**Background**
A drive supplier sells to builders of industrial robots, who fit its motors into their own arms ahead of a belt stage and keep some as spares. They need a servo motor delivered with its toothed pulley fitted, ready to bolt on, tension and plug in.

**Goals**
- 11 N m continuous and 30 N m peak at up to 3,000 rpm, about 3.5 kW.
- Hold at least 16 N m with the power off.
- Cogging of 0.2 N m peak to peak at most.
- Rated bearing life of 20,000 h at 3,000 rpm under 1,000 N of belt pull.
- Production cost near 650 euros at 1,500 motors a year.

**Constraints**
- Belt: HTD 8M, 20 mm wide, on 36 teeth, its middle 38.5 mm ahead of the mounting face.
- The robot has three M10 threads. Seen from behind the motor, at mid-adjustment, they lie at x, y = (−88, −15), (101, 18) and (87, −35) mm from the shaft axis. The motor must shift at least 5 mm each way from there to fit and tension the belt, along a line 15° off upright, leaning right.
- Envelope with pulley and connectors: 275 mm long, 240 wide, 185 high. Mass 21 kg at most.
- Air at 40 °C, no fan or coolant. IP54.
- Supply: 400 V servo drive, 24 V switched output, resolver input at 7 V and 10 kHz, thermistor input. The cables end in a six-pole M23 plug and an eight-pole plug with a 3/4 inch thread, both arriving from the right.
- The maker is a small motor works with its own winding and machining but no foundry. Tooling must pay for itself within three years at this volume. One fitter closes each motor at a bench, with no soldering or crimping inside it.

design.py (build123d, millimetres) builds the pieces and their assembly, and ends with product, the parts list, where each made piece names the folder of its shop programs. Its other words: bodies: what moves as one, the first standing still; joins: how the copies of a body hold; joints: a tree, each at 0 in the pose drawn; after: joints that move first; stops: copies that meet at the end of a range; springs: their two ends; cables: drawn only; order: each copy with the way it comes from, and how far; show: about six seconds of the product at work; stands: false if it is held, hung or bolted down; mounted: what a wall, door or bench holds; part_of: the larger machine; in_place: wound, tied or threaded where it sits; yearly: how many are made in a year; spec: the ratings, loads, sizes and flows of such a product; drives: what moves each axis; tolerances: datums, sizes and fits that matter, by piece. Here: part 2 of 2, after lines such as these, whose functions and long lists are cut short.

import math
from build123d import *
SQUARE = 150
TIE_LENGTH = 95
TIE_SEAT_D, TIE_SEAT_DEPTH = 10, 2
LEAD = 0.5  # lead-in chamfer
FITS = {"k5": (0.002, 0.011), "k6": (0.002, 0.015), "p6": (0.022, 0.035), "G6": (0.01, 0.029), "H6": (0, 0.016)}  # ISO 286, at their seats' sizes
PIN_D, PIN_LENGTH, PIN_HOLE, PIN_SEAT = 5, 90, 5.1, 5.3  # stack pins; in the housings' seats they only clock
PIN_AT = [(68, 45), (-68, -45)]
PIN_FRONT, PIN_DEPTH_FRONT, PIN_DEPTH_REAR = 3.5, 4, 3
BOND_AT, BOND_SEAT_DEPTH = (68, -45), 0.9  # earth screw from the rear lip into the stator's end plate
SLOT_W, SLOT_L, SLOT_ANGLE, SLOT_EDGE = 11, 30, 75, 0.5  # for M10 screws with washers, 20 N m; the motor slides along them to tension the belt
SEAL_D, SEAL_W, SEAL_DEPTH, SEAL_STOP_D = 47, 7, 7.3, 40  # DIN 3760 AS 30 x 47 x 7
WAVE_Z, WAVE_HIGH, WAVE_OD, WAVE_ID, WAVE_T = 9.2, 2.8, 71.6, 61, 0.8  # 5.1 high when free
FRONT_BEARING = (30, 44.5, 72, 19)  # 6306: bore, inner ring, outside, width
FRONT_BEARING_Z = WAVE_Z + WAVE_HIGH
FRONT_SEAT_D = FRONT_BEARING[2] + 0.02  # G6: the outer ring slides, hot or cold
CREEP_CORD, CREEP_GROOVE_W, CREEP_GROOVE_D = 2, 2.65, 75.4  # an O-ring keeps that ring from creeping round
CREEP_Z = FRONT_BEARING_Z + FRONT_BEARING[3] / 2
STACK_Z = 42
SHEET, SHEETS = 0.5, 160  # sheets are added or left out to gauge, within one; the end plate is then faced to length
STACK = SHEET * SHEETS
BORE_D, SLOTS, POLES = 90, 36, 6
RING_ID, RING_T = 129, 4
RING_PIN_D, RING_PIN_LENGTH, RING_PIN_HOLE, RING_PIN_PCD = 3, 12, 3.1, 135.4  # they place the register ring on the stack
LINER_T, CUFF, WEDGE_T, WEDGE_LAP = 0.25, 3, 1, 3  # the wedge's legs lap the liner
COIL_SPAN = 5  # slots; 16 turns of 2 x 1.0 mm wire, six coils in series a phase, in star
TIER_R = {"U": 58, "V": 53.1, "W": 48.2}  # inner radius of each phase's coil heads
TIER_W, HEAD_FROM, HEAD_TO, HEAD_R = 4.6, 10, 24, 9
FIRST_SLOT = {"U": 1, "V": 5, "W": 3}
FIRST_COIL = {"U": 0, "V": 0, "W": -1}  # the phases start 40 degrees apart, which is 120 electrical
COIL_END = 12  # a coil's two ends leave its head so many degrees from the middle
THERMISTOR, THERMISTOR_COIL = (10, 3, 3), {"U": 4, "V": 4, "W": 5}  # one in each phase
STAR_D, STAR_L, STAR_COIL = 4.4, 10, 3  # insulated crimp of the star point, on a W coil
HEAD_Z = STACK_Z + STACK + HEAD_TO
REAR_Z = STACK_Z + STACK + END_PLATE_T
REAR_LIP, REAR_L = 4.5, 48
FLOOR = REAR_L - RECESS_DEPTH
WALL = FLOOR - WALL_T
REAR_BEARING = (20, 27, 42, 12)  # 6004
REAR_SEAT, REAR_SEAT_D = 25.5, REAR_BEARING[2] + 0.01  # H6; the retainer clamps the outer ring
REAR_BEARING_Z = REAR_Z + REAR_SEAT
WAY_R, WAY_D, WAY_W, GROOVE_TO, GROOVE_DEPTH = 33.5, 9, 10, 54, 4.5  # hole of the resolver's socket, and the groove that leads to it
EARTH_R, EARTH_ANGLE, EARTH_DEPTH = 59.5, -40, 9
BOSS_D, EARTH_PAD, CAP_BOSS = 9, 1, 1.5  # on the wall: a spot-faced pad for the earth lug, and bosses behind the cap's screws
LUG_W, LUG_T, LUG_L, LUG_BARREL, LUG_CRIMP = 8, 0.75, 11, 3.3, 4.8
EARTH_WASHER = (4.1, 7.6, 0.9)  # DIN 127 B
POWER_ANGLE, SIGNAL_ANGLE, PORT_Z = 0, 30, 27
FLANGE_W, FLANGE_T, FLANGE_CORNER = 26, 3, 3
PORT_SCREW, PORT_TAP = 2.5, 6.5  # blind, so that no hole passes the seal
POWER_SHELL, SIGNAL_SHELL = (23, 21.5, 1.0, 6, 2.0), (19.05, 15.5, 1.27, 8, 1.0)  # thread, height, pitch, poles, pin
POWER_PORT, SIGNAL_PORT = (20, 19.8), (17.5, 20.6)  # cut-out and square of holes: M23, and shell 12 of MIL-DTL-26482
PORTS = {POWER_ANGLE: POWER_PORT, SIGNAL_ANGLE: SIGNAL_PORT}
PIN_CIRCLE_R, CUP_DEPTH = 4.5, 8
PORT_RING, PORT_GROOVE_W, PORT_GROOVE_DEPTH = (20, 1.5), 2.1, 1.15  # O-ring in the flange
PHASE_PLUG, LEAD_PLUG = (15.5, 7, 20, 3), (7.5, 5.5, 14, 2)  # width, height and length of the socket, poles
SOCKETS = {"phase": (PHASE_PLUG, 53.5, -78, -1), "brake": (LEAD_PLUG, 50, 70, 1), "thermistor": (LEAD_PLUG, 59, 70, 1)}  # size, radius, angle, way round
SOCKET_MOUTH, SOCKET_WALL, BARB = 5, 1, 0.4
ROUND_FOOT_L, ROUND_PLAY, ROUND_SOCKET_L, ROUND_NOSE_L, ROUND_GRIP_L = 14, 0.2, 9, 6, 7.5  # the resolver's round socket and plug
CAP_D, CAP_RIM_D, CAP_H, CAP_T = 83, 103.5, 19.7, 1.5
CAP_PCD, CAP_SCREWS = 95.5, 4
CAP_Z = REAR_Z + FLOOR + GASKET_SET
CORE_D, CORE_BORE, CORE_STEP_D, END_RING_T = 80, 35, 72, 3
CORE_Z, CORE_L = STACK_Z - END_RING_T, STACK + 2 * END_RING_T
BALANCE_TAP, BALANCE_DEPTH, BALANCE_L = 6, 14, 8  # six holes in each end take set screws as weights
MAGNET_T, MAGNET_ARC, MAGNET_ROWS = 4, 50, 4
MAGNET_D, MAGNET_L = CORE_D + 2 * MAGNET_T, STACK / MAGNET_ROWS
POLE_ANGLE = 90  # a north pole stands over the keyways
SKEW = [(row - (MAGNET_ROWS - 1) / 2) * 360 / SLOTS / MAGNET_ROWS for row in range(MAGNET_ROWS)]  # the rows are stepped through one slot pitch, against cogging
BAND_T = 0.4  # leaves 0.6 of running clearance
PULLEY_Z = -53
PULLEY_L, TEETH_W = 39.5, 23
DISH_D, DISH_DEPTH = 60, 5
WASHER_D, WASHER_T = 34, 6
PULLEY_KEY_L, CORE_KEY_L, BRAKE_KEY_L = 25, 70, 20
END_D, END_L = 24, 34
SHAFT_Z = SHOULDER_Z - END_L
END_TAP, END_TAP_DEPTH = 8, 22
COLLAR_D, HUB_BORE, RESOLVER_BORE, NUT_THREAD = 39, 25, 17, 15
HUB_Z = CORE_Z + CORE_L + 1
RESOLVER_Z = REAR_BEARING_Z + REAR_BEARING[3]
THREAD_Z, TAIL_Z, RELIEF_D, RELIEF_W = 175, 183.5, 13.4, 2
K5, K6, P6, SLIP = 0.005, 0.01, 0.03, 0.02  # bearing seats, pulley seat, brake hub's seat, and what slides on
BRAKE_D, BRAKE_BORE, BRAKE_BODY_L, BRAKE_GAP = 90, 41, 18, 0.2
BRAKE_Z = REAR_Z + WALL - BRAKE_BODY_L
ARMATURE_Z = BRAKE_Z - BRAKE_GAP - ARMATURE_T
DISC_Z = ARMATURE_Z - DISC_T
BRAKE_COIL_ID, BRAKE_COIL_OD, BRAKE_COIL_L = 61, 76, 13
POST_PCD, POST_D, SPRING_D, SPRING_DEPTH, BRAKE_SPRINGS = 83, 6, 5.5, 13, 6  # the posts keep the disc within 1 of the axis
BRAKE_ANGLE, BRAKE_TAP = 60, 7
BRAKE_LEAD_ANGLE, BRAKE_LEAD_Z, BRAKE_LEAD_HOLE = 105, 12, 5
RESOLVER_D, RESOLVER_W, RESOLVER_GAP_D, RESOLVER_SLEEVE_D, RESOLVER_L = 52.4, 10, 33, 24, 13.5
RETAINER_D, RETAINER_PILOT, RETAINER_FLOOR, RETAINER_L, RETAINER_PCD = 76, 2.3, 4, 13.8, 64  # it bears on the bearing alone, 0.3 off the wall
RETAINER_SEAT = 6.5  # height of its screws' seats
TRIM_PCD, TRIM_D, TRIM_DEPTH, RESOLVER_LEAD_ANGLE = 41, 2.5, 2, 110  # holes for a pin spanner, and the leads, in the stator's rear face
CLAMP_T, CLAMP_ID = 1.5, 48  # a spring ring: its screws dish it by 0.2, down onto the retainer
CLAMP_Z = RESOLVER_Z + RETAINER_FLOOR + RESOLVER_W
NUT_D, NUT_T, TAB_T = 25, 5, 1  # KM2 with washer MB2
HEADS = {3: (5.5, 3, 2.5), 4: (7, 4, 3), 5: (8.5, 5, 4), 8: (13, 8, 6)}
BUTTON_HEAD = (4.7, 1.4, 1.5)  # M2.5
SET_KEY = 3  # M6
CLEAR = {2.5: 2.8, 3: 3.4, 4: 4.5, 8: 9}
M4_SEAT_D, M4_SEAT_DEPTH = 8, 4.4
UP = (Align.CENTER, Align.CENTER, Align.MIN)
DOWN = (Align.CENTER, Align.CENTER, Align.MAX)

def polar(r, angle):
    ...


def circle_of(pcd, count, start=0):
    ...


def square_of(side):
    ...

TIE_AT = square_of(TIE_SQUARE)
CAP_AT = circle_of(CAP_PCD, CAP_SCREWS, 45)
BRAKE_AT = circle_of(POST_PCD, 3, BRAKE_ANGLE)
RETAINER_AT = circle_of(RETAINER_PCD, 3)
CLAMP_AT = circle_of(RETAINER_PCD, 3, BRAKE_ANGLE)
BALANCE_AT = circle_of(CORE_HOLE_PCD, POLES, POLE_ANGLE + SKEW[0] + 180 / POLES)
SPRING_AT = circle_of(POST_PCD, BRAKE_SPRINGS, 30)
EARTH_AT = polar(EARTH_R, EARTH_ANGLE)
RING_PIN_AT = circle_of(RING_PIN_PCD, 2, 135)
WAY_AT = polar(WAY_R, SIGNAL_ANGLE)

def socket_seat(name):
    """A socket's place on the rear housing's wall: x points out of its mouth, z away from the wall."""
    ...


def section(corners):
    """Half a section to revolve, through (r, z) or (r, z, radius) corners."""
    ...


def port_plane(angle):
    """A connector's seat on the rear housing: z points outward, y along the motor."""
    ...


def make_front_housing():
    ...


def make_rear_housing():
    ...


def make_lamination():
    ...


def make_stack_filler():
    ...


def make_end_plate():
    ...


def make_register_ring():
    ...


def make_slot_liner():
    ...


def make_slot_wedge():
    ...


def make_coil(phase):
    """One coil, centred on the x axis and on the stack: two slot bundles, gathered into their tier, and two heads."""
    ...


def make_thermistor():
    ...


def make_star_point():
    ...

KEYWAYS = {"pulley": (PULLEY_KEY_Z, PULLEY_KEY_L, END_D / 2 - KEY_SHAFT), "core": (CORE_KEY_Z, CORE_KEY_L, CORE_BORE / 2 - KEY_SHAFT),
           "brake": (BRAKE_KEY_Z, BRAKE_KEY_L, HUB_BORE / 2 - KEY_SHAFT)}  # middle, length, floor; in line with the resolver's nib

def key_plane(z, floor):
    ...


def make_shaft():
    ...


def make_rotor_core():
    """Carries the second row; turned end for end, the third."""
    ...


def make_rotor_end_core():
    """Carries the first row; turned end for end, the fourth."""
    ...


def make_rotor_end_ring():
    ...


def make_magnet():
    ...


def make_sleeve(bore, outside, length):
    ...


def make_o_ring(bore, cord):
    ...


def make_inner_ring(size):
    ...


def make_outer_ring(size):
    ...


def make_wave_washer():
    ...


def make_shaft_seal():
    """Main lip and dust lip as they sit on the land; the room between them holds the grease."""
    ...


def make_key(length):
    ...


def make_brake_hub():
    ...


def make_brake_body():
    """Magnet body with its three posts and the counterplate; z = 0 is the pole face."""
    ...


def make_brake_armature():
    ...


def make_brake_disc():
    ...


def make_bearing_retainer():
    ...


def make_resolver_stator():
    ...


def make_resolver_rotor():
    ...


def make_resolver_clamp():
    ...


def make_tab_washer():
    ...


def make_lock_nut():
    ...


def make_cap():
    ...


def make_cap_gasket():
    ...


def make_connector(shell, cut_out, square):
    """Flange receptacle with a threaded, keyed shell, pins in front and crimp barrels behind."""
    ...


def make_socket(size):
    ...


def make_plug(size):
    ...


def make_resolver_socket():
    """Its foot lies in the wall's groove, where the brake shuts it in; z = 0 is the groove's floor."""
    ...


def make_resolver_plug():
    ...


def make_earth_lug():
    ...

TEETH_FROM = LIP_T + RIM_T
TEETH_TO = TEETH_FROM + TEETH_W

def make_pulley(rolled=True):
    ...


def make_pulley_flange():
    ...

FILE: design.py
def make_pulley_washer():
    with BuildPart() as washer:
        add(make_sleeve(CLEAR[8], WASHER_D, WASHER_T))
        chamfer(washer.edges().filter_by(GeomType.CIRCLE).group_by(Axis.Z)[-1].sort_by(SortBy.RADIUS)[-1], LEAD)
    return washer.part


def make_screw(d, length):
    head, high, key = HEADS[d]
    with BuildPart() as screw:
        Cylinder(head / 2, high, align=UP)
        Cylinder(d / 2, length, align=DOWN)
        chamfer(screw.edges().group_by(Axis.Z)[-1] + screw.edges().group_by(Axis.Z)[0], d / 10)
        with BuildSketch(Plane.XY.offset(high)):
            RegularPolygon(key / 2, 6, major_radius=False)
        extrude(amount=-0.55 * high, mode=Mode.SUBTRACT)
    return screw.part


def make_button_screw(d, length):
    head, high, key = BUTTON_HEAD
    with BuildPart() as screw:
        revolve(section([(0, -length), (d / 2 - 0.3, -length), (d / 2, 0.3 - length), (d / 2, 0), (head / 2, 0), (head / 2, 0.3), (0.35 * head, 0.85 * high, 2),
                         (0.23 * head, high), (0, high)]), Axis.Z)
        with BuildSketch(Plane.XY.offset(high)):
            RegularPolygon(key / 2, 6, major_radius=False)
        extrude(amount=-0.65 * high, mode=Mode.SUBTRACT)
    return screw.part


def make_set_screw(d, length):
    with BuildPart() as screw:
        Cylinder(d / 2, length, align=DOWN)
        chamfer(screw.edges().group_by(Axis.Z)[0], d / 8)
        with BuildSketch():
            RegularPolygon(SET_KEY / 2, 6, major_radius=False)
        extrude(amount=-SET_KEY, mode=Mode.SUBTRACT)
    return screw.part


def make_pin(d, length):
    with BuildPart() as pin:
        Cylinder(d / 2, length, align=UP)
        chamfer(pin.edges().filter_by(GeomType.CIRCLE), d / 10)
    return pin.part


MOTOR = Location(Plane((0, 0, SQUARE / 2), x_dir=(0, 1, 0), z_dir=(1, 0, 0)))
OVER, END_FOR_END = Rot(180, 0, 0), Rot(0, 180, 0)  # the second keeps the keyway in its place


def at(z, spot=(0, 0), angle=0):
    return MOTOR * Location((*spot, z), (0, 0, angle))


def port(angle, lift=0, spot=(0, 0)):
    return at(REAR_Z) * Location(port_plane(angle)) * Pos(*spot, lift)


def key_place(name):
    z, _, floor = KEYWAYS[name]
    return MOTOR * Location(key_plane(z, floor))


def socket_place(name):
    return at(REAR_Z) * socket_seat(name)


def tier(phase):
    return TIER_R[phase] + TIER_W / 2


def coil_angle(phase, k):
    return (FIRST_SLOT[phase] + COIL_SPAN / 2) * 360 / SLOTS + k * 360 / POLES


def coil_places(phase):
    return [at(STACK_Z + STACK / 2, angle=coil_angle(phase, k)) for k in range(POLES)]


def head_place(phase, k):
    """The middle of a coil's rear head."""
    return at(HEAD_Z, polar(tier(phase), coil_angle(phase, k)), coil_angle(phase, k))


def magnet_seats(south):
    """Row and angle of the magnets of every second pole."""
    return [(row, POLE_ANGLE + SKEW[row] + k * 360 / POLES) for row in range(MAGNET_ROWS) for k in range(south, POLES, 2)]


def magnet_places(south):
    return [at(STACK_Z + row * MAGNET_L, angle=angle - MAGNET_ARC / 2) for row, angle in magnet_seats(south)]


EARTH_LUG = at(REAR_Z + WALL - EARTH_PAD, EARTH_AT, EARTH_ANGLE + 108) * OVER
EARTH_SEATS = [EARTH_LUG * Pos(Z=LUG_T), at(REAR_Z + REAR_LIP - BOND_SEAT_DEPTH, BOND_AT)]
END_CORES = [at(CORE_Z), at(CORE_Z + CORE_L) * END_FOR_END]
ROUND_SOCKET = at(REAR_Z + WALL + GROOVE_DEPTH, WAY_AT, SIGNAL_ANGLE)

if __name__ == "__main__":
    lamination, liner, wedge, magnet = make_lamination(), make_slot_liner(), make_slot_wedge(), make_magnet()
    coil_u, coil_v, coil_w = (make_coil(phase) for phase in "UVW")
    pin, ring_pin, thermistor = make_pin(PIN_D, PIN_LENGTH), make_pin(RING_PIN_D, RING_PIN_LENGTH), make_thermistor()
    core, end_core, end_ring, flange = make_rotor_core(), make_rotor_end_core(), make_rotor_end_ring(), make_pulley_flange()
    gasket, lead_socket, lead_plug = make_o_ring(*PORT_RING), make_socket(LEAD_PLUG), make_plug(LEAD_PLUG)
    spring, earth_washer = make_sleeve(SPRING_D - 2.4, SPRING_D, SPRING_DEPTH + BRAKE_GAP), make_sleeve(*EARTH_WASHER)
    m3, m4_short, m4, tie_bolt = make_screw(3, 8), make_screw(4, 8), make_screw(4, 12), make_screw(5, TIE_LENGTH)
    button, weight = make_button_screw(PORT_SCREW, 8), make_set_screw(BALANCE_TAP, BALANCE_L)
    slot_places = [at(STACK_Z - CUFF, angle=k * 360 / SLOTS) for k in range(SLOTS)]
    port_screws = [port(angle, FLANGE_T, spot) for angle, (_, square) in PORTS.items() for spot in square_of(square)]
    assembly = Compound(children=[
        at(0) * make_front_housing(),  # Front housing-1
        at(REAR_Z) * make_rear_housing(),  # Rear housing-1
        *[at(STACK_Z + k * SHEET) * lamination for k in range(SHEETS)],  # Lamination
        at(STACK_Z) * make_stack_filler(),  # Stack filler-1
        at(STACK_Z + STACK) * make_end_plate(),  # End plate-1
        at(STACK_Z - RING_T) * make_register_ring(),  # Register ring-1
        *[at(STACK_Z - RING_T, spot) * ring_pin for spot in RING_PIN_AT],  # Ring pin
        *[at(STACK_Z - PIN_FRONT, spot) * pin for spot in PIN_AT],  # Stack pin
        *[place * liner for place in slot_places],  # Slot liner
        *[place * wedge for place in slot_places],  # Slot wedge
        *[place * coil_u for place in coil_places("U")],  # Coil U
        *[place * coil_v for place in coil_places("V")],  # Coil V
        *[place * coil_w for place in coil_places("W")],  # Coil W
        *[head_place(phase, k) * thermistor for phase, k in THERMISTOR_COIL.items()],  # Thermistor
        head_place("W", STAR_COIL) * make_star_point(),  # Star point-1
        *[at(REAR_Z + REAR_LIP - TIE_SEAT_DEPTH, spot) * tie_bolt for spot in TIE_AT],  # Tie bolt
        at(0) * make_shaft(),  # Shaft-1
        key_place("core") * make_key(CORE_KEY_L),  # Core key-1
        *[place * end_core for place in END_CORES],  # Rotor end core
        *[place * Pos(Z=END_RING_T + MAGNET_L) * core for place in END_CORES],  # Rotor core
        *[place * magnet for place in magnet_places(False)],  # Magnet
        *[place * magnet for place in magnet_places(True)],  # Magnet south
        at(CORE_Z) * end_ring,  # Rotor end ring-1
        at(CORE_Z + CORE_L) * OVER * end_ring,  # Rotor end ring-2
        at(CORE_Z) * make_sleeve(MAGNET_D, MAGNET_D + 2 * BAND_T, CORE_L),  # Rotor band-1
        *[place * Pos(*BALANCE_AT[0]) * OVER * weight for place in END_CORES],  # Balancing screw
        at(FRONT_BEARING_Z) * make_inner_ring(FRONT_BEARING),  # Front bearing inner-1
        at(FRONT_BEARING_Z) * make_outer_ring(FRONT_BEARING),  # Front bearing outer-1
        at(CREEP_Z) * make_o_ring(FRONT_BEARING[2], CREEP_CORD),  # Bearing O-ring-1
        at(WAVE_Z) * make_wave_washer(),  # Wave washer-1
        at(SEAL_DEPTH - SEAL_W) * make_shaft_seal(),  # Shaft seal-1
        at(REAR_BEARING_Z) * make_inner_ring(REAR_BEARING),  # Rear bearing inner-1
        at(REAR_BEARING_Z) * make_outer_ring(REAR_BEARING),  # Rear bearing outer-1
        key_place("brake") * make_key(BRAKE_KEY_L),  # Brake key-1
        at(HUB_Z) * make_brake_hub(),  # Brake hub-1
        at(BRAKE_Z) * make_brake_body(),  # Brake body-1
        at(BRAKE_Z + LEAD) * make_sleeve(BRAKE_COIL_ID, BRAKE_COIL_OD, BRAKE_COIL_L - LEAD),  # Brake coil-1
        at(ARMATURE_Z) * make_brake_armature(),  # Brake armature-1
        at(DISC_Z) * make_brake_disc(),  # Brake disc-1
        *[at(BRAKE_Z - BRAKE_GAP, spot) * spring for spot in SPRING_AT],  # Brake spring
        *[at(REAR_Z + FLOOR - M4_SEAT_DEPTH, spot) * m4_short for spot in BRAKE_AT],  # Brake screw
        at(RESOLVER_Z) * make_bearing_retainer(),  # Bearing retainer-1
        *[at(RESOLVER_Z + RETAINER_SEAT, spot) * m4 for spot in RETAINER_AT],  # Retainer screw
        at(RESOLVER_Z + RETAINER_FLOOR) * make_resolver_stator(),  # Resolver stator-1
        at(RESOLVER_Z) * make_resolver_rotor(),  # Resolver rotor-1
        at(CLAMP_Z) * make_resolver_clamp(),  # Resolver clamp-1
        *[at(CLAMP_Z + CLAMP_T, spot) * m3 for spot in CLAMP_AT],  # Clamp screw
        at(RESOLVER_Z + RESOLVER_L) * make_tab_washer(),  # Tab washer-1
        at(RESOLVER_Z + RESOLVER_L + TAB_T) * make_lock_nut(),  # Lock nut-1
        at(REAR_Z + FLOOR) * make_cap_gasket(),  # Cap gasket-1
        at(CAP_Z) * make_cap(),  # Cap-1
        *[at(CAP_Z + CAP_T, spot) * m3 for spot in CAP_AT],  # Cap screw
        *[port(angle, PORT_GROOVE_DEPTH / 2) * gasket for angle in PORTS],  # Connector gasket
        port(POWER_ANGLE) * make_connector(POWER_SHELL, *POWER_PORT),  # Power connector-1
        port(SIGNAL_ANGLE) * make_connector(SIGNAL_SHELL, *SIGNAL_PORT),  # Signal connector-1
        *[place * button for place in port_screws],  # Connector screw
        socket_place("phase") * make_socket(PHASE_PLUG),  # Phase socket-1
        socket_place("phase") * make_plug(PHASE_PLUG),  # Phase plug-1
        *[socket_place(name) * lead_socket for name in ("brake", "thermistor")],  # Lead socket
        *[socket_place(name) * lead_plug for name in ("brake", "thermistor")],  # Lead plug
        ROUND_SOCKET * make_resolver_socket(),  # Resolver socket-1
        ROUND_SOCKET * Pos(Z=ROUND_SOCKET_L) * make_resolver_plug(),  # Resolver plug-1
        EARTH_LUG * make_earth_lug(),  # Earth lug-1
        *[seat * earth_washer for seat in EARTH_SEATS],  # Earth washer
        *[seat * Pos(Z=EARTH_WASHER[2]) * m4_short for seat in EARTH_SEATS],  # Earth screw
        key_place("pulley") * make_key(PULLEY_KEY_L),  # Pulley key-1
        at(PULLEY_Z) * make_pulley(),  # Pulley-1
        at(PULLEY_Z + TEETH_FROM) * OVER * flange,  # Pulley flange-1
        at(PULLEY_Z + TEETH_TO) * flange,  # Pulley flange-2
        at(PULLEY_Z + DISH_DEPTH) * OVER * make_pulley_washer(),  # Pulley washer-1
        at(PULLEY_Z + DISH_DEPTH - WASHER_T) * OVER * make_screw(END_TAP, 20),  # Pulley screw-1
    ])


def names(piece, count):
    return [f"{piece}-{k + 1}" for k in range(count)]


def made(folder, material, finish, **more):
    return {"folder": folder, "material": material, "finish": finish, **more}


def bought(name, material, finish, grams, **more):
    return {"bought": name, "material": material, "finish": finish, "grams": grams, **more}


def screw(size, standard="ISO4762"):
    return {"bought": f"{standard} {size}", "finish": "blackened steel"}


def tapped(d, pitch, start, end, male=False):
    return {"male": male, "d": d, "pitch": pitch, "from": list(start), "to": list(end)}


def fit(nominal, grade, drawn, z):
    """The limits of a round seat that begins at z, counted from its size as drawn."""
    return {"at": [drawn / 2, 0, z + 4 * LEAD], "size": [round(nominal + limit - drawn, 3) for limit in FITS[grade]]}


def spot(r, angle, z, side=0):
    """A point of the product by radius, angle and station; side moves it along the tangent."""
    return [round(v, 2) for v in (at(z, angle=angle) * Pos(r, side)).position]


def way(r, t, z, angle):
    """A direction from its outward, round and lengthwise parts."""
    (a, b), (c, d) = polar(r, angle), polar(t, angle + 90)
    return [z, round(a + c, 3), round(b + d, 3)]


def point(r, angle, z, heading, side=0):
    return ["frame", spot(r, angle, z, side), way(*heading, angle)]


def lane(r, z, start, end):
    """Points round the axis, from one angle to another."""
    count = math.ceil(abs(end - start) / 30)
    return [point(r, start + (end - start) * k / count, z, (0, 1 if end > start else -1, 0)) for k in range(count + 1)]


def on(place, where, heading):
    """A point and a direction, given in a piece's own coordinates."""
    here, ahead = ((place * Pos(Vector(where) + step)).position for step in (Vector(), Vector(heading)))
    return ["frame", [round(v, 2) for v in here], [round(v, 3) for v in ahead - here]]


def cup(angle, shell, pole):
    """Where a wire leaves a connector's contact."""
    return on(port(angle), (*circle_of(2 * PIN_CIRCLE_R, shell[3])[pole], -CUP_DEPTH), (0, 0, -1))


def pole_at(name, pole, plug=False):
    """Where a wire enters a socket, or leaves its plug; the poles count from the axis outward."""
    (width, height, length, poles), _, _, turn = SOCKETS[name]
    side = turn * (pole - (poles - 1) / 2) * (width - 2 * SOCKET_WALL) / poles
    return on(socket_place(name), (length / 2 if plug else -length, side, height / 2), (1, 0, 0))


def wire(d, colour, *points):
    return {"d": d, "finish": f"{colour} plastic", "through": list(points)}


LINK_Z, LACED_Z, LOOP_Z = HEAD_Z + 1.2, HEAD_Z + 3.8, HEAD_Z + 7.5  # the links lie on the heads, what is laced lies over them, and the free loops by the wall


def coil_ends(phase):
    """The angles at which the current enters and leaves each coil of a phase. The coils are wound alike;
    every second one lies under the other pole and is fed from its other end, so links join finish to finish and start to start."""
    middles = [coil_angle(phase, FIRST_COIL[phase] + POLES - n) for n in range(POLES)]
    return [(a + COIL_END * (-1) ** n, a - COIL_END * (-1) ** n) for n, a in enumerate(middles)]


def phase_wires(phase, colour, contact, pole):
    """From the connector to the socket, and from the plug through six coils in series to the star point."""
    r, ends, star = tier(phase), coil_ends(phase), coil_angle("W", STAR_COIL)
    first, last, inner = ends[0][0] - 360, ends[-1][1], 48.3 + 2.6 * pole
    pigtail = wire(2.4, colour, cup(POWER_ANGLE, POWER_SHELL, contact), *lane(inner, LOOP_Z, -22, -42), pole_at("phase", pole))
    loop = [*lane(56.2 + 2.5 * pole, LOOP_Z, 240, 160), point(r - 1.2, 130, LOOP_Z, (0, -1, 0))]  # bowed outward, for slack
    laced = lane(r - 1.2, LACED_Z, 110, first + 18)  # on under the small sockets, where its lacing begins
    lead = wire(2.4, colour, pole_at("phase", pole, True), *loop, *laced, point(r - 1.2, first, HEAD_Z, (0, -1, -0.4)))
    links = [wire(2.2, colour, point(r + side, out, HEAD_Z, (0, -1, 0.3)), *lane(r + side, LINK_Z, out - 12, into + 12), point(r + side, into, HEAD_Z, (0, -1, -0.3)))
             for side, (_, out), (into, _) in zip((1.15, -1.15) * 3, ends, ends[1:])]
    tail = wire(2.2, colour, point(r + 1.2, last, HEAD_Z, (0, 1, 0.4)), *lane(r + 1.2, LACED_Z, last + 15, star - 28),
                on(head_place("W", STAR_COIL), (0, -STAR_L / 2, STAR_D / 2), (0, 1, 0)))
    return [pigtail, lead, *links, tail]


def thermistor_wires():
    """From the connector to the socket, and from the plug through the three beads in series, in sleeves all the way."""
    def bead(phase, end, heading=1, side=0):
        return on(head_place(phase, THERMISTOR_COIL[phase]), (side, end * THERMISTOR[0] / 2, THERMISTOR[2] - 0.7), (0, heading, 0))

    u, v, w = (coil_angle(phase, k) for phase, k in THERMISTOR_COIL.items())
    loops = [[pole_at("thermistor", pole, True), *lane(63.2 + 1.4 * pole, LOOP_Z, 110, u - 45)] for pole in (0, 1)]
    runs = [[cup(SIGNAL_ANGLE, SIGNAL_SHELL, contact), point(57.5 + 2.5 * pole, SIGNAL_ANGLE + 14, LOOP_Z, (0, 1, 0.1)), pole_at("thermistor", pole)] for pole, contact in enumerate((7, 0))]
    runs += [[*loops[0], bead("U", -1)],
             [bead("U", 1), point(tier("V") + 2.5, (u + v) / 2, LACED_Z - 0.5, (-0.2, 1, 0)), bead("V", -1)],
             [bead("V", 1), point(tier("W") + 2.5, (v + w) / 2, LACED_Z - 0.5, (-0.2, 1, 0)), bead("W", -1, side=-0.7)],
             [*loops[1], *lane(63.5, LACED_Z - 0.5, u - 15, v - 10), point(tier("V"), w - 25, LACED_Z - 0.5, (-0.35, 1, 0)), bead("W", -1, side=0.7)]]
    return [wire(1.3, "white", *run) for run in runs]


def sleeve_way(side=0):
    """In the groove under the brake, where a sleeve keeps the resolver's wires off the edges."""
    return [point(57, SIGNAL_ANGLE, REAR_Z + WALL - 1.5, (-1, 0, 0.5), side), on(ROUND_SOCKET, (ROUND_FOOT_L - WAY_W / 2, side, -GROOVE_DEPTH / 2), (-1, 0, 0))]


def resolver_wires(k, contact, colour):
    """From the connector to the socket; and from the plug to the stator, with slack for turning that by 20 degrees each way."""
    side, r, z = k - 2.5, TRIM_PCD / 2 + 0.8 * (k - 2.5), CLAMP_Z + CLAMP_T + 2.8
    start = on(ROUND_SOCKET, (0, 0.9 * side, ROUND_SOCKET_L + ROUND_GRIP_L), (0, 0, 1))
    return [wire(0.7, colour, cup(SIGNAL_ANGLE, SIGNAL_SHELL, contact), *sleeve_way(0.3 * side)),
            wire(0.7, colour, start, point(WAY_R - 5, SIGNAL_ANGLE, z, (-1, 0.1, 0), 0.9 * side), *lane(r, z, SIGNAL_ANGLE + 30, RESOLVER_LEAD_ANGLE - 15),
                 point(r, RESOLVER_LEAD_ANGLE, CLAMP_Z, (0, 0, -1)))]


def brake_wires(pole, contact, colour):
    z, side = BRAKE_Z + BRAKE_LEAD_Z, 2 * pole - 1
    return [wire(1.6, colour, cup(POWER_ANGLE, POWER_SHELL, contact), *lane(49.5 + side, LOOP_Z, 25, 45), pole_at("brake", pole)),
            wire(1.6, colour, pole_at("brake", pole, True), point(BRAKE_D / 2, BRAKE_LEAD_ANGLE, z, (-1, 0, 0), side),
                 point(BRAKE_COIL_OD / 2, BRAKE_LEAD_ANGLE, z, (-1, 0, 0), side))]


def earth_wire():
    return wire(2.4, "#9bc53d", cup(POWER_ANGLE, POWER_SHELL, 2), point(57, -13, REAR_Z + WALL - 2.4, (0, -1, 0)), on(EARTH_LUG, (LUG_L, 0, LUG_BARREL / 2), (-1, 0, 0)))


PAINT = "#3c3c3f paint"  # the motor is painted whole, after assembly and test; here each piece lists the coat
BRAKE = "spring-applied holding brake 17 N m at a friction of 0.30, springs 840 N, 24 V 36 W, 90 x 31"
BEARING = "deep-groove ball bearing {}-2RS C3, {}, FKM seals, polyurea grease for 150 C"
RESOLVER = "frameless pancake resolver size 21, 7 V 10 kHz, 52.4 x 10, bore 17"
WIRE = "enamelled copper winding wire 2 x 1.0 mm, class F, 16 turns, 400 V"
REARWARD, FORWARD = [1, 0, 0], [-1, 0, 0]
BRAKE_PARTS = ["Brake body-1", "Brake coil-1", "Brake armature-1", "Brake disc-1", *names("Brake spring", BRAKE_SPRINGS)]
MAGNET = "NdFeB arc magnet N38SH, R44 x R40 x 20, 50 degrees, magnetised through its thickness, {} pole outside"
CORES = ["Rotor end core-1", "Rotor core-1", "Rotor core-2", "Rotor end core-2"]  # by row
MAGNETS = {f"{piece}-{k + 1}": seat for south, piece in enumerate(("Magnet", "Magnet south")) for k, seat in enumerate(magnet_seats(south))}
LAMINATIONS = names("Lamination", SHEETS)
LOCKED = [("Pulley screw", 1, "Shaft-1"), ("Tie bolt", 4, "Front housing-1"), ("Brake screw", 3, "Brake body-1"), ("Retainer screw", 3, "Rear housing-1"),
          ("Clamp screw", 3, "Bearing retainer-1"), ("Cap screw", CAP_SCREWS, "Rear housing-1"), ("Connector screw", 8, "Rear housing-1")]
COIL_SIDES = [(f"Coil {phase}-{k + 1}", (FIRST_SLOT[phase] + k * SLOTS // POLES + side) % SLOTS + 1) for phase in "UVW" for k in range(POLES) for side in (0, COIL_SPAN)]


def put(copies, way_in, travel):
    return {"put": [copies] if isinstance(copies, str) else copies, "from": way_in, "travel": travel}


def plug_in(copy, name):
    """Down into the open rear housing, then along the wall into its socket."""
    mouth = on(socket_place(name), (0, 0, 0), (1, 0, 0))[2]
    return {"put": [copy], "path": [[v * (SOCKETS[name][0][2] / 2 - LEAD) for v in mouth], [v * 140 for v in FORWARD]]}


product = {
    "name": "Robot servo motor with belt pulley",
    "yearly": 1500,
    "part_of": "industrial robot",
    "stands": False,
    "mounted": ["Front housing-1"],
    "pieces": {
        # The foundry delivers both castings in the T6 temper; here they list no heat treatment
        "Front housing": made("front_housing", "aluminium A356", PAINT),
        "Rear housing": made("rear_housing", "aluminium A356", PAINT),
        "Lamination": made("lamination", "electrical steel M400-50A", "steel"),
        "End plate": made("end_plate", "mild steel S235", PAINT),
        "Register ring": made("register_ring", "mild steel S235", "steel"),
        "Shaft": made("shaft", "alloy steel 42CrMo4", "steel", threads=[tapped(NUT_THREAD, 1, (0, 0, THREAD_Z + RELIEF_W), (0, 0, TAIL_Z), True)]),
        "Rotor core": made("rotor_core", "sintered steel", "steel"),
        "Rotor end core": made("rotor_end_core", "sintered steel", "steel"),
        "Rotor end ring": made("rotor_end_ring", "aluminium 6061-T6", "aluminium"),
        "Bearing retainer": made("bearing_retainer", "free-cutting steel 11SMnPb30", "blackened steel"),
        "Resolver clamp": made("resolver_clamp", "stainless spring steel 301", "stainless steel"),
        "Cap": made("cap", "steel DC01", PAINT),
        "Cap gasket": made("cap_gasket", "rubber FKM", "black rubber"),
        "Pulley": made("pulley", "steel C45", "steel", set=True),
        "Pulley flange": made("pulley_flange", "steel DC01", "blackened steel"),
        "Pulley washer": made("pulley_washer", "free-cutting steel 11SMnPb30", "blackened steel"),

        "Stack pin": {"bought": f"ISO2338 {PIN_D}x{PIN_LENGTH}"},
        "Ring pin": {"bought": f"ISO2338 {RING_PIN_D}x{RING_PIN_LENGTH}"},
        "Stack filler": bought("two-part filled epoxy resin, class F", "epoxy resin", PAINT, 23),
        "Slot liner": bought("formed aramid slot liner 0.25 mm, class F", "aramid paper", "#e6dcb4 plastic", 0.7),
        "Slot wedge": bought("formed aramid U slot closure 4 x 4, class F", "aramid paper", "#b8c49a plastic", 0.5),
        # Only the wire is bought; the maker winds it. Each coil is one solid, without phase paper and lacing
        **{f"Coil {phase}": bought(WIRE, "copper", "copper", 72) for phase in "UVW"},
        "Thermistor": bought("PTC thermistor, one bead of a triplet to DIN 44082, 140 C, reinforced insulation 4 kV on bead and leads", "epoxy", "white plastic", 0.2),
        "Star point": bought("insulated crimp splice 4 to 6 mm2", "copper, tinned", "yellow plastic", 0.8),
        "Magnet": bought(MAGNET.format("north"), "NdFeB", "nickel", 22),
        "Magnet south": bought(MAGNET.format("south"), "NdFeB", "nickel", 22),
        "Balancing screw": screw(f"M{BALANCE_TAP}x{BALANCE_L}", "ISO4026"),  # their number, length and holes differ from rotor to rotor
        "Rotor band": bought("glass-epoxy banding tape, class H", "glass laminate", "#c9b26b plastic", 18),
        "Front bearing inner": bought(BEARING.format(6306, "30 x 72 x 19"), "bearing steel 100Cr6", "steel", 100),
        "Front bearing outer": bought(BEARING.format(6306, "30 x 72 x 19"), "bearing steel 100Cr6", "steel", 250),
        "Rear bearing inner": bought(BEARING.format(6004, "20 x 42 x 12, dynamic rating at least 9.95 kN"), "bearing steel 100Cr6", "steel", 20),
        "Rear bearing outer": bought(BEARING.format(6004, "20 x 42 x 12, dynamic rating at least 9.95 kN"), "bearing steel 100Cr6", "steel", 49),
        "Wave washer": bought("wave spring washer for bearing 6306, 71.6 x 61 x 0.8, 150 N", "spring steel", "bright steel", 7),
        "Bearing O-ring": {"bought": f"ORING {FRONT_BEARING[2]}x{CREEP_CORD}", "material": "rubber FKM"},
        "Connector gasket": {"bought": "ORING {}x{}".format(*PORT_RING), "material": "rubber FKM"},
        "Shaft seal": bought("rotary shaft seal 30 x 47 x 7, type AS, fkm, greased between its lips", "rubber FKM", "black rubber", 18),
        "Pulley key": bought("parallel key DIN6885 A 8 x 7 x 25, steel C45", "steel C45", "bright steel", 10.2),
        "Core key": bought("parallel key DIN6885 A 8 x 7 x 70, steel C45", "steel C45", "bright steel", 30),  # it clocks the cores; their shrink fit carries the torque
        "Brake key": bought("parallel key DIN6885 A 8 x 7 x 20, steel C45", "steel C45", "bright steel", 8),
        "Brake hub": bought("splined brake hub, bore 25 H7 with keyway", "steel C45", "steel", 90),
        "Brake body": bought(BRAKE, "mild steel S235", "zinc steel", 595,
                             threads=[tapped(4, 0.7, (x, y, BRAKE_BODY_L), (x, y, BRAKE_BODY_L - BRAKE_TAP)) for x, y in BRAKE_AT]),
        "Brake coil": bought(BRAKE, "copper", "copper", 105),
        "Brake armature": bought(BRAKE, "mild steel S235", "nitrided grey steel", 195),
        "Brake disc": bought(BRAKE, "friction lining", "#5a4632 plastic", 35),
        "Brake spring": bought(BRAKE, "spring steel", "bright steel", 1),
        "Resolver stator": bought(RESOLVER, "electrical steel", "steel", 85),
        "Resolver rotor": bought(RESOLVER, "electrical steel", "copper", 45),
        "Tab washer": bought("tab washer MB2, DIN 5406", "steel DC01", "bright steel", 2.5),
        "Lock nut": bought("slotted lock nut KM2, M15 x 1, DIN 981", "steel C45", "bright steel", 10, threads=[tapped(NUT_THREAD, 1, (0, 0, 0), (0, 0, NUT_T))]),
        "Power connector": bought("flange receptacle M23, 6 poles, 630 V 28 A, keyed", "zinc", "#24282a paint", 45),
        "Signal connector": bought("flange receptacle, shell 12 with threaded coupling, insert 12-8, 8 poles, 600 V 7.5 A, keyed", "zinc", "#24282a paint", 30),
        "Phase socket": bought("keyed wire-to-wire socket with mounting pegs, 3 poles, 630 V 25 A, 150 C", "PA6-GF30 V0", "black plastic", 4),
        "Phase plug": bought("keyed latching wire-to-wire plug, 3 poles, 630 V 25 A, 150 C", "PA6-GF30 V0", "black plastic", 3),
        "Lead socket": bought("keyed wire-to-wire socket with mounting pegs, 2 poles, 600 V 5 A, 150 C", "PA6-GF30 V0", "white plastic", 1),
        "Lead plug": bought("keyed latching wire-to-wire plug, 2 poles, 600 V 5 A, 150 C", "PA6-GF30 V0", "white plastic", 0.7),
        "Resolver socket": bought("keyed round angled panel socket, 6 poles, 60 V 1 A, 150 C", "PA6-GF30 V0", "white plastic", 1.5),
        "Resolver plug": bought("keyed round latching plug, 6 poles, 60 V 1 A, 150 C", "PA6-GF30 V0", "white plastic", 1),
        "Earth lug": bought("bare crimp ring terminal M4, 0.5-1.5 mm2", "copper, tinned", "tin", 0.6),
        "Earth washer": bought("spring lock washer M4, DIN 127 B, 4.1 x 7.6 x 0.9", "zinc steel", "zinc steel", 0.2),
        "Tie bolt": screw(f"M5x{TIE_LENGTH}"),  # 4 N m
        "Brake screw": screw("M4x8"),
        "Retainer screw": screw("M4x12"),  # 0.8 N m
        "Clamp screw": screw("M3x8"),  # 0.4 N m
        "Cap screw": screw("M3x8"),
        "Connector screw": screw("M2.5x8", "ISO7380"),  # 0.5 N m
        "Earth screw": screw("M4x8"),
        "Pulley screw": screw("M8x20"),  # 20 N m
    },
    "tolerances": {
        "Shaft": {"features": [fit(END_D, "k6", END_D + K6, SHAFT_Z),
                               fit(FRONT_BEARING[0], "k5", FRONT_BEARING[0] + K5, FRONT_BEARING_Z),
                               fit(HUB_BORE, "p6", HUB_BORE + P6, HUB_Z),
                               fit(REAR_BEARING[0], "k5", REAR_BEARING[0] + K5, REAR_BEARING_Z)]},
        "Front housing": {"features": [fit(FRONT_BEARING[2], "G6", FRONT_SEAT_D, z) for z in (FRONT_BEARING_Z, CREEP_Z + CREEP_GROOVE_W / 2)]},
        "Rear housing": {"features": [fit(REAR_BEARING[2], "H6", REAR_SEAT_D, REAR_SEAT)]},
    },
    "bodies": {
        "frame": ["Front housing-1"],
        "rotor": ["Shaft-1", "Core key-1", *CORES, *MAGNETS, *names("Rotor end ring", 2), "Rotor band-1", *names("Balancing screw", 2),
                  "Front bearing inner-1", "Rear bearing inner-1", "Brake key-1", "Brake hub-1", "Brake disc-1", "Resolver rotor-1", "Tab washer-1", "Lock nut-1",
                  "Pulley key-1", "Pulley-1", *names("Pulley flange", 2), "Pulley washer-1", "Pulley screw-1"],
        "armature": ["Brake armature-1"],
    },
    # Both housings' joint faces are bare metal and get anaerobic flange sealant, which is no piece here
    "joins": [
        # Four laser seams down the flats make one earthed conductor of the sheets and the end plate; the ring is welded at its bore
        *[[a, b, "weld"] for a, b in zip(["Register ring-1", *LAMINATIONS], [*LAMINATIONS, "End plate-1"])],
        *[[pin, "Register ring-1", "press"] for pin in names("Ring pin", 2)],
        *[[liner, LAMINATIONS[SHEETS // 2], "glue"] for liner in names("Slot liner", SLOTS)],  # impregnating resin
        *[[coil, f"Slot {piece}-{slot}", "glue"] for coil, slot in COIL_SIDES for piece in ("liner", "wedge")],
        ["Stack filler-1", LAMINATIONS[SHEETS // 2], "glue"],
        *[[f"Thermistor-{n + 1}", f"Coil {phase}-{k + 1}", "glue"] for n, (phase, k) in enumerate(THERMISTOR_COIL.items())],  # laced in before the resin
        ["Star point-1", f"Coil W-{STAR_COIL + 1}", "glue"],
        *[[core, "Shaft-1", "press"] for core in CORES],  # shrunk on
        *[[f"{piece}-{k}", f"Rotor end core-{k}", "glue"] for piece in ("Rotor end ring", "Balancing screw") for k in (1, 2)],
        *[[magnet, CORES[row], "glue"] for magnet, (row, _) in MAGNETS.items()],
        *[["Rotor band-1", under, "glue"] for under in ("Magnet-1", *names("Rotor end ring", 2))],  # cured on
        ["Brake hub-1", "Shaft-1", "press"],
        *[[socket, "Rear housing-1", "press"] for socket in ("Phase socket-1", *names("Lead socket", 2))],
        *[[f"{kind} plug-{k}", f"{kind} socket-{k}", "snap"] for kind, k in (("Phase", 1), ("Lead", 1), ("Lead", 2), ("Resolver", 1))],
        ["Front bearing inner-1", "Shaft-1", "press"],
        ["Rear bearing inner-1", "Shaft-1", "press"],
        ["Shaft seal-1", "Front housing-1", "press"],
        *[["Pulley-1", flange, "stake"] for flange in names("Pulley flange", 2)],  # the lips are rolled over
        *[[copy, into, "glue"] for piece, count, into in LOCKED for copy in names(piece, count)],  # thread locker
    ],
    "joints": [
        {"name": "brake", "type": "slide", "on": "frame", "moves": "armature", "at": spot(0, 0, ARMATURE_Z), "axis": REARWARD, "range": [0, BRAKE_GAP]},
        {"name": "shaft", "type": "hinge", "on": "frame", "moves": "rotor", "at": spot(0, 0, FRONT_BEARING_Z), "axis": REARWARD, "after": {"brake": BRAKE_GAP}},
    ],
    "stops": [
        {"joint": "brake", "at": 0, "between": ["Brake armature-1", "Brake disc-1"]},
        {"joint": "brake", "at": BRAKE_GAP, "between": ["Brake armature-1", "Brake body-1"]},
    ],
    "springs": [{"copy": f"Brake spring-{k + 1}", "from": ["frame", list(at(BRAKE_Z + SPRING_DEPTH, place).position)],
                 "to": ["armature", list(at(BRAKE_Z - BRAKE_GAP, place).position)]} for k, place in enumerate(SPRING_AT)],
    "drives": [
        {"joint": "shaft", "by": ["Coil U-1", "Magnet-1"], "rated": 11, "peak": 30, "speed": 18000, "brake": True},
    ],
    # The drive, the brake's supply and the stop circuit are in the robot's cabinet; the stop cuts both supplies, and the springs close the brake.
    # 400 V three-phase from the servo drive, 8 A rated and 22 A peak when hot, 325 V at most: power connector poles 4 to 6, 1.5 mm2 leads through the phase plug to U, V and W.
    # Earth: power connector pole 3 to the lug on the rear housing's bare pad; the second earth screw carries it on to the welded stack.
    # 24 V DC, 1.5 A from the drive's brake output: power connector poles 1 and 2, through the first lead plug to the brake coil.
    # 7 V 10 kHz, 50 mA from the drive's resolver input: signal connector poles 2 to 7, three pairs for excitation, sine and cosine, through the plug under the cap.
    # 2.5 V, 2 mA from the drive's thermistor input: signal connector poles 1 and 8, through the second lead plug to three beads in series.
    # The drive limits the current, and trips on the thermistors; the cabinet holds the fuses.
    # The stator's two leads each lie free for about 175 degrees behind the coil heads. These loops open like a spring, so the plugs reach
    # their sockets while the stator stands 65 short of home, and they close again as it goes on.
    "cables": [
        *phase_wires("U", "brown", 3, 2),
        *phase_wires("V", "black", 4, 1),
        *phase_wires("W", "grey", 5, 0),
        earth_wire(),
        *brake_wires(0, 1, "blue"),
        *brake_wires(1, 0, "red"),
        *[lead for k, (contact, colour) in enumerate(((4, "red"), (5, "black"), (3, "yellow"), (6, "blue"), (2, "orange"), (1, "green")))
          for lead in resolver_wires(k, contact, colour)],
        {"d": 2.8, "finish": "white rubber", "through": sleeve_way()},  # silicone-glass sleeve
        *thermistor_wires(),
    ],
    "order": [
        {"group": "ring", "steps": [{"put": ["Register ring-1"]}, put(names("Ring pin", 2), REARWARD, 10)]},
        # Pressed and welded on a mandrel in the bore; on that mandrel both registers and the rear face are then finished
        {"group": "stack", "steps": [
            {"put": ["End plate-1"]},
            put(names("Stack pin", 2), FORWARD, 90),
            *[put(sheet, FORWARD, STACK + 5) for sheet in reversed(LAMINATIONS)],
            put("@ring", FORWARD, 15),
        ]},
        {"group": "stator", "steps": [
            {"put": ["@stack"]},
            put(names("Slot liner", SLOTS), FORWARD, 90),
            # One stroke of the inserter draws in a phase's coils, wound on a former, together with their wedges; here they follow each other
            *[step for phase in "UVW" for step in (put([f"Slot wedge-{slot}" for coil, slot in COIL_SIDES if f"Coil {phase}" in coil], FORWARD, 110),
                                                   {"put": names(f"Coil {phase}", POLES), "in_place": "wound"})],
            put([*names("Thermistor", 3), "Star point-1"], REARWARD, 10),
            {"put": ["Stack filler-1"], "in_place": "poured"},  # after impregnation; sanded flush
        ]},
        {"group": "rotor", "steps": [
            {"put": ["Shaft-1"]},
            put("Core key-1", [0, 0, 1], 10),
            *[put(core, REARWARD, 150) for core in CORES],  # hot, so before the magnets
            put("Rotor end ring-1", FORWARD, 95),
            *[put(magnet, way(1, 0, 0, angle), 10) for magnet, (_, angle) in MAGNETS.items()],
            put("Rotor end ring-2", REARWARD, 65),
            {"put": ["Rotor band-1"], "in_place": "wound"},
            put("Brake key-1", [0, 0, 1], 10),
            put("Brake hub-1", REARWARD, 60),
            put("Balancing screw-1", FORWARD, 15),  # the rotor is balanced in these two planes, to G2.5 at 3000 rpm
            put("Balancing screw-2", REARWARD, 15),
            put(["Front bearing inner-1", "Front bearing outer-1"], FORWARD, 80),
        ]},
        # The connectors come with their short leads crimped on; all is wired while this housing lies open
        {"group": "rear", "steps": [
            {"put": ["Rear housing-1"]},
            *[put(copies, way(1, 0, 0, angle), 15) for k, (angle, socket) in enumerate(((POWER_ANGLE, "Power"), (SIGNAL_ANGLE, "Signal")))
              for copies in (f"Connector gasket-{k + 1}", f"{socket} connector-1", names("Connector screw", 8)[4 * k:4 * k + 4])],
            put("Earth lug-1", FORWARD, 40),
            put("Earth washer-1", FORWARD, 40),
            put("Earth screw-1", FORWARD, 45),
            put(["Phase socket-1", *names("Lead socket", 2), "Resolver socket-1"], FORWARD, 55),
            put(BRAKE_PARTS, FORWARD, 40),
            put(names("Brake screw", 3), REARWARD, 20),
            plug_in("Lead plug-1", "brake"),
        ]},
        {"group": "front", "steps": [{"put": ["Front housing-1"]}, put("Wave washer-1", REARWARD, 40), put("Bearing O-ring-1", REARWARD, 30)]},
        {"group": "pulley", "steps": [{"put": ["Pulley-1"]}, put("Pulley flange-1", FORWARD, 10), put("Pulley flange-2", REARWARD, 20)]},
        {"put": ["@rotor"]},  # upright, with its drive end on a stop that takes the rear bearing's pressing force
        put("@rear", REARWARD, 65),  # with the brake released through its connector, and no stator yet to pull the rotor aside
        put(["Rear bearing inner-1", "Rear bearing outer-1"], REARWARD, 40),
        put("Bearing retainer-1", REARWARD, 25),
        put(names("Retainer screw", 3), REARWARD, 30),
        put(["Resolver stator-1", "Resolver rotor-1"], REARWARD, 25),
        put("Tab washer-1", REARWARD, 10),
        put("Lock nut-1", REARWARD, 10),
        plug_in("Phase plug-1", "phase"),  # the stator waits on guide bars, with the shaft held on a centre
        plug_in("Lead plug-2", "thermistor"),
        put("@stator", FORWARD, 200),
        put("@front", FORWARD, 95),
        put(names("Tie bolt", 4), REARWARD, 145),
        put("Earth washer-2", REARWARD, 50),
        put("Earth screw-2", REARWARD, 55),
        put("Resolver clamp-1", REARWARD, 10),
        put("Resolver plug-1", REARWARD, 15),
        put(names("Clamp screw", 3), REARWARD, 15),  # first, direct current from U to V and W holds the rotor, and the resolver's stator is turned to its zero
        put("Cap gasket-1", REARWARD, 20),
        put("Cap-1", REARWARD, 20),
        put(names("Cap screw", CAP_SCREWS), REARWARD, 30),
        put("Shaft seal-1", FORWARD, 60),
        put("Pulley key-1", [0, 0, 1], 10),
        put("@pulley", FORWARD, 40),  # a k6 transition fit, drawn on by the end thread; key and screw hold it
        put("Pulley washer-1", FORWARD, 10),
        put("Pulley screw-1", FORWARD, 25),
    ],
    "show": [
        {"move": {"brake": BRAKE_GAP}, "seconds": 0.4},
        {"move": {"shaft": 540}, "seconds": 2.8},
        {"move": {"shaft": 0}, "seconds": 2.4},
        {"move": {"brake": 0}, "seconds": 0.4},
    ],
    "spec": {"grams": 19000,
             "volts": 400, "watts": 3500, "ip": 54,
             "loads": [{"on": "Pulley-1", "newtons": 1000, "way": way(1, 0, 0, SLOT_ANGLE), "at": spot(0, 0, PULLEY_Z + TEETH_FROM + TEETH_W / 2)},  # belt pull
                       {"joint": "shaft", "newton_metres": 30}]},
}
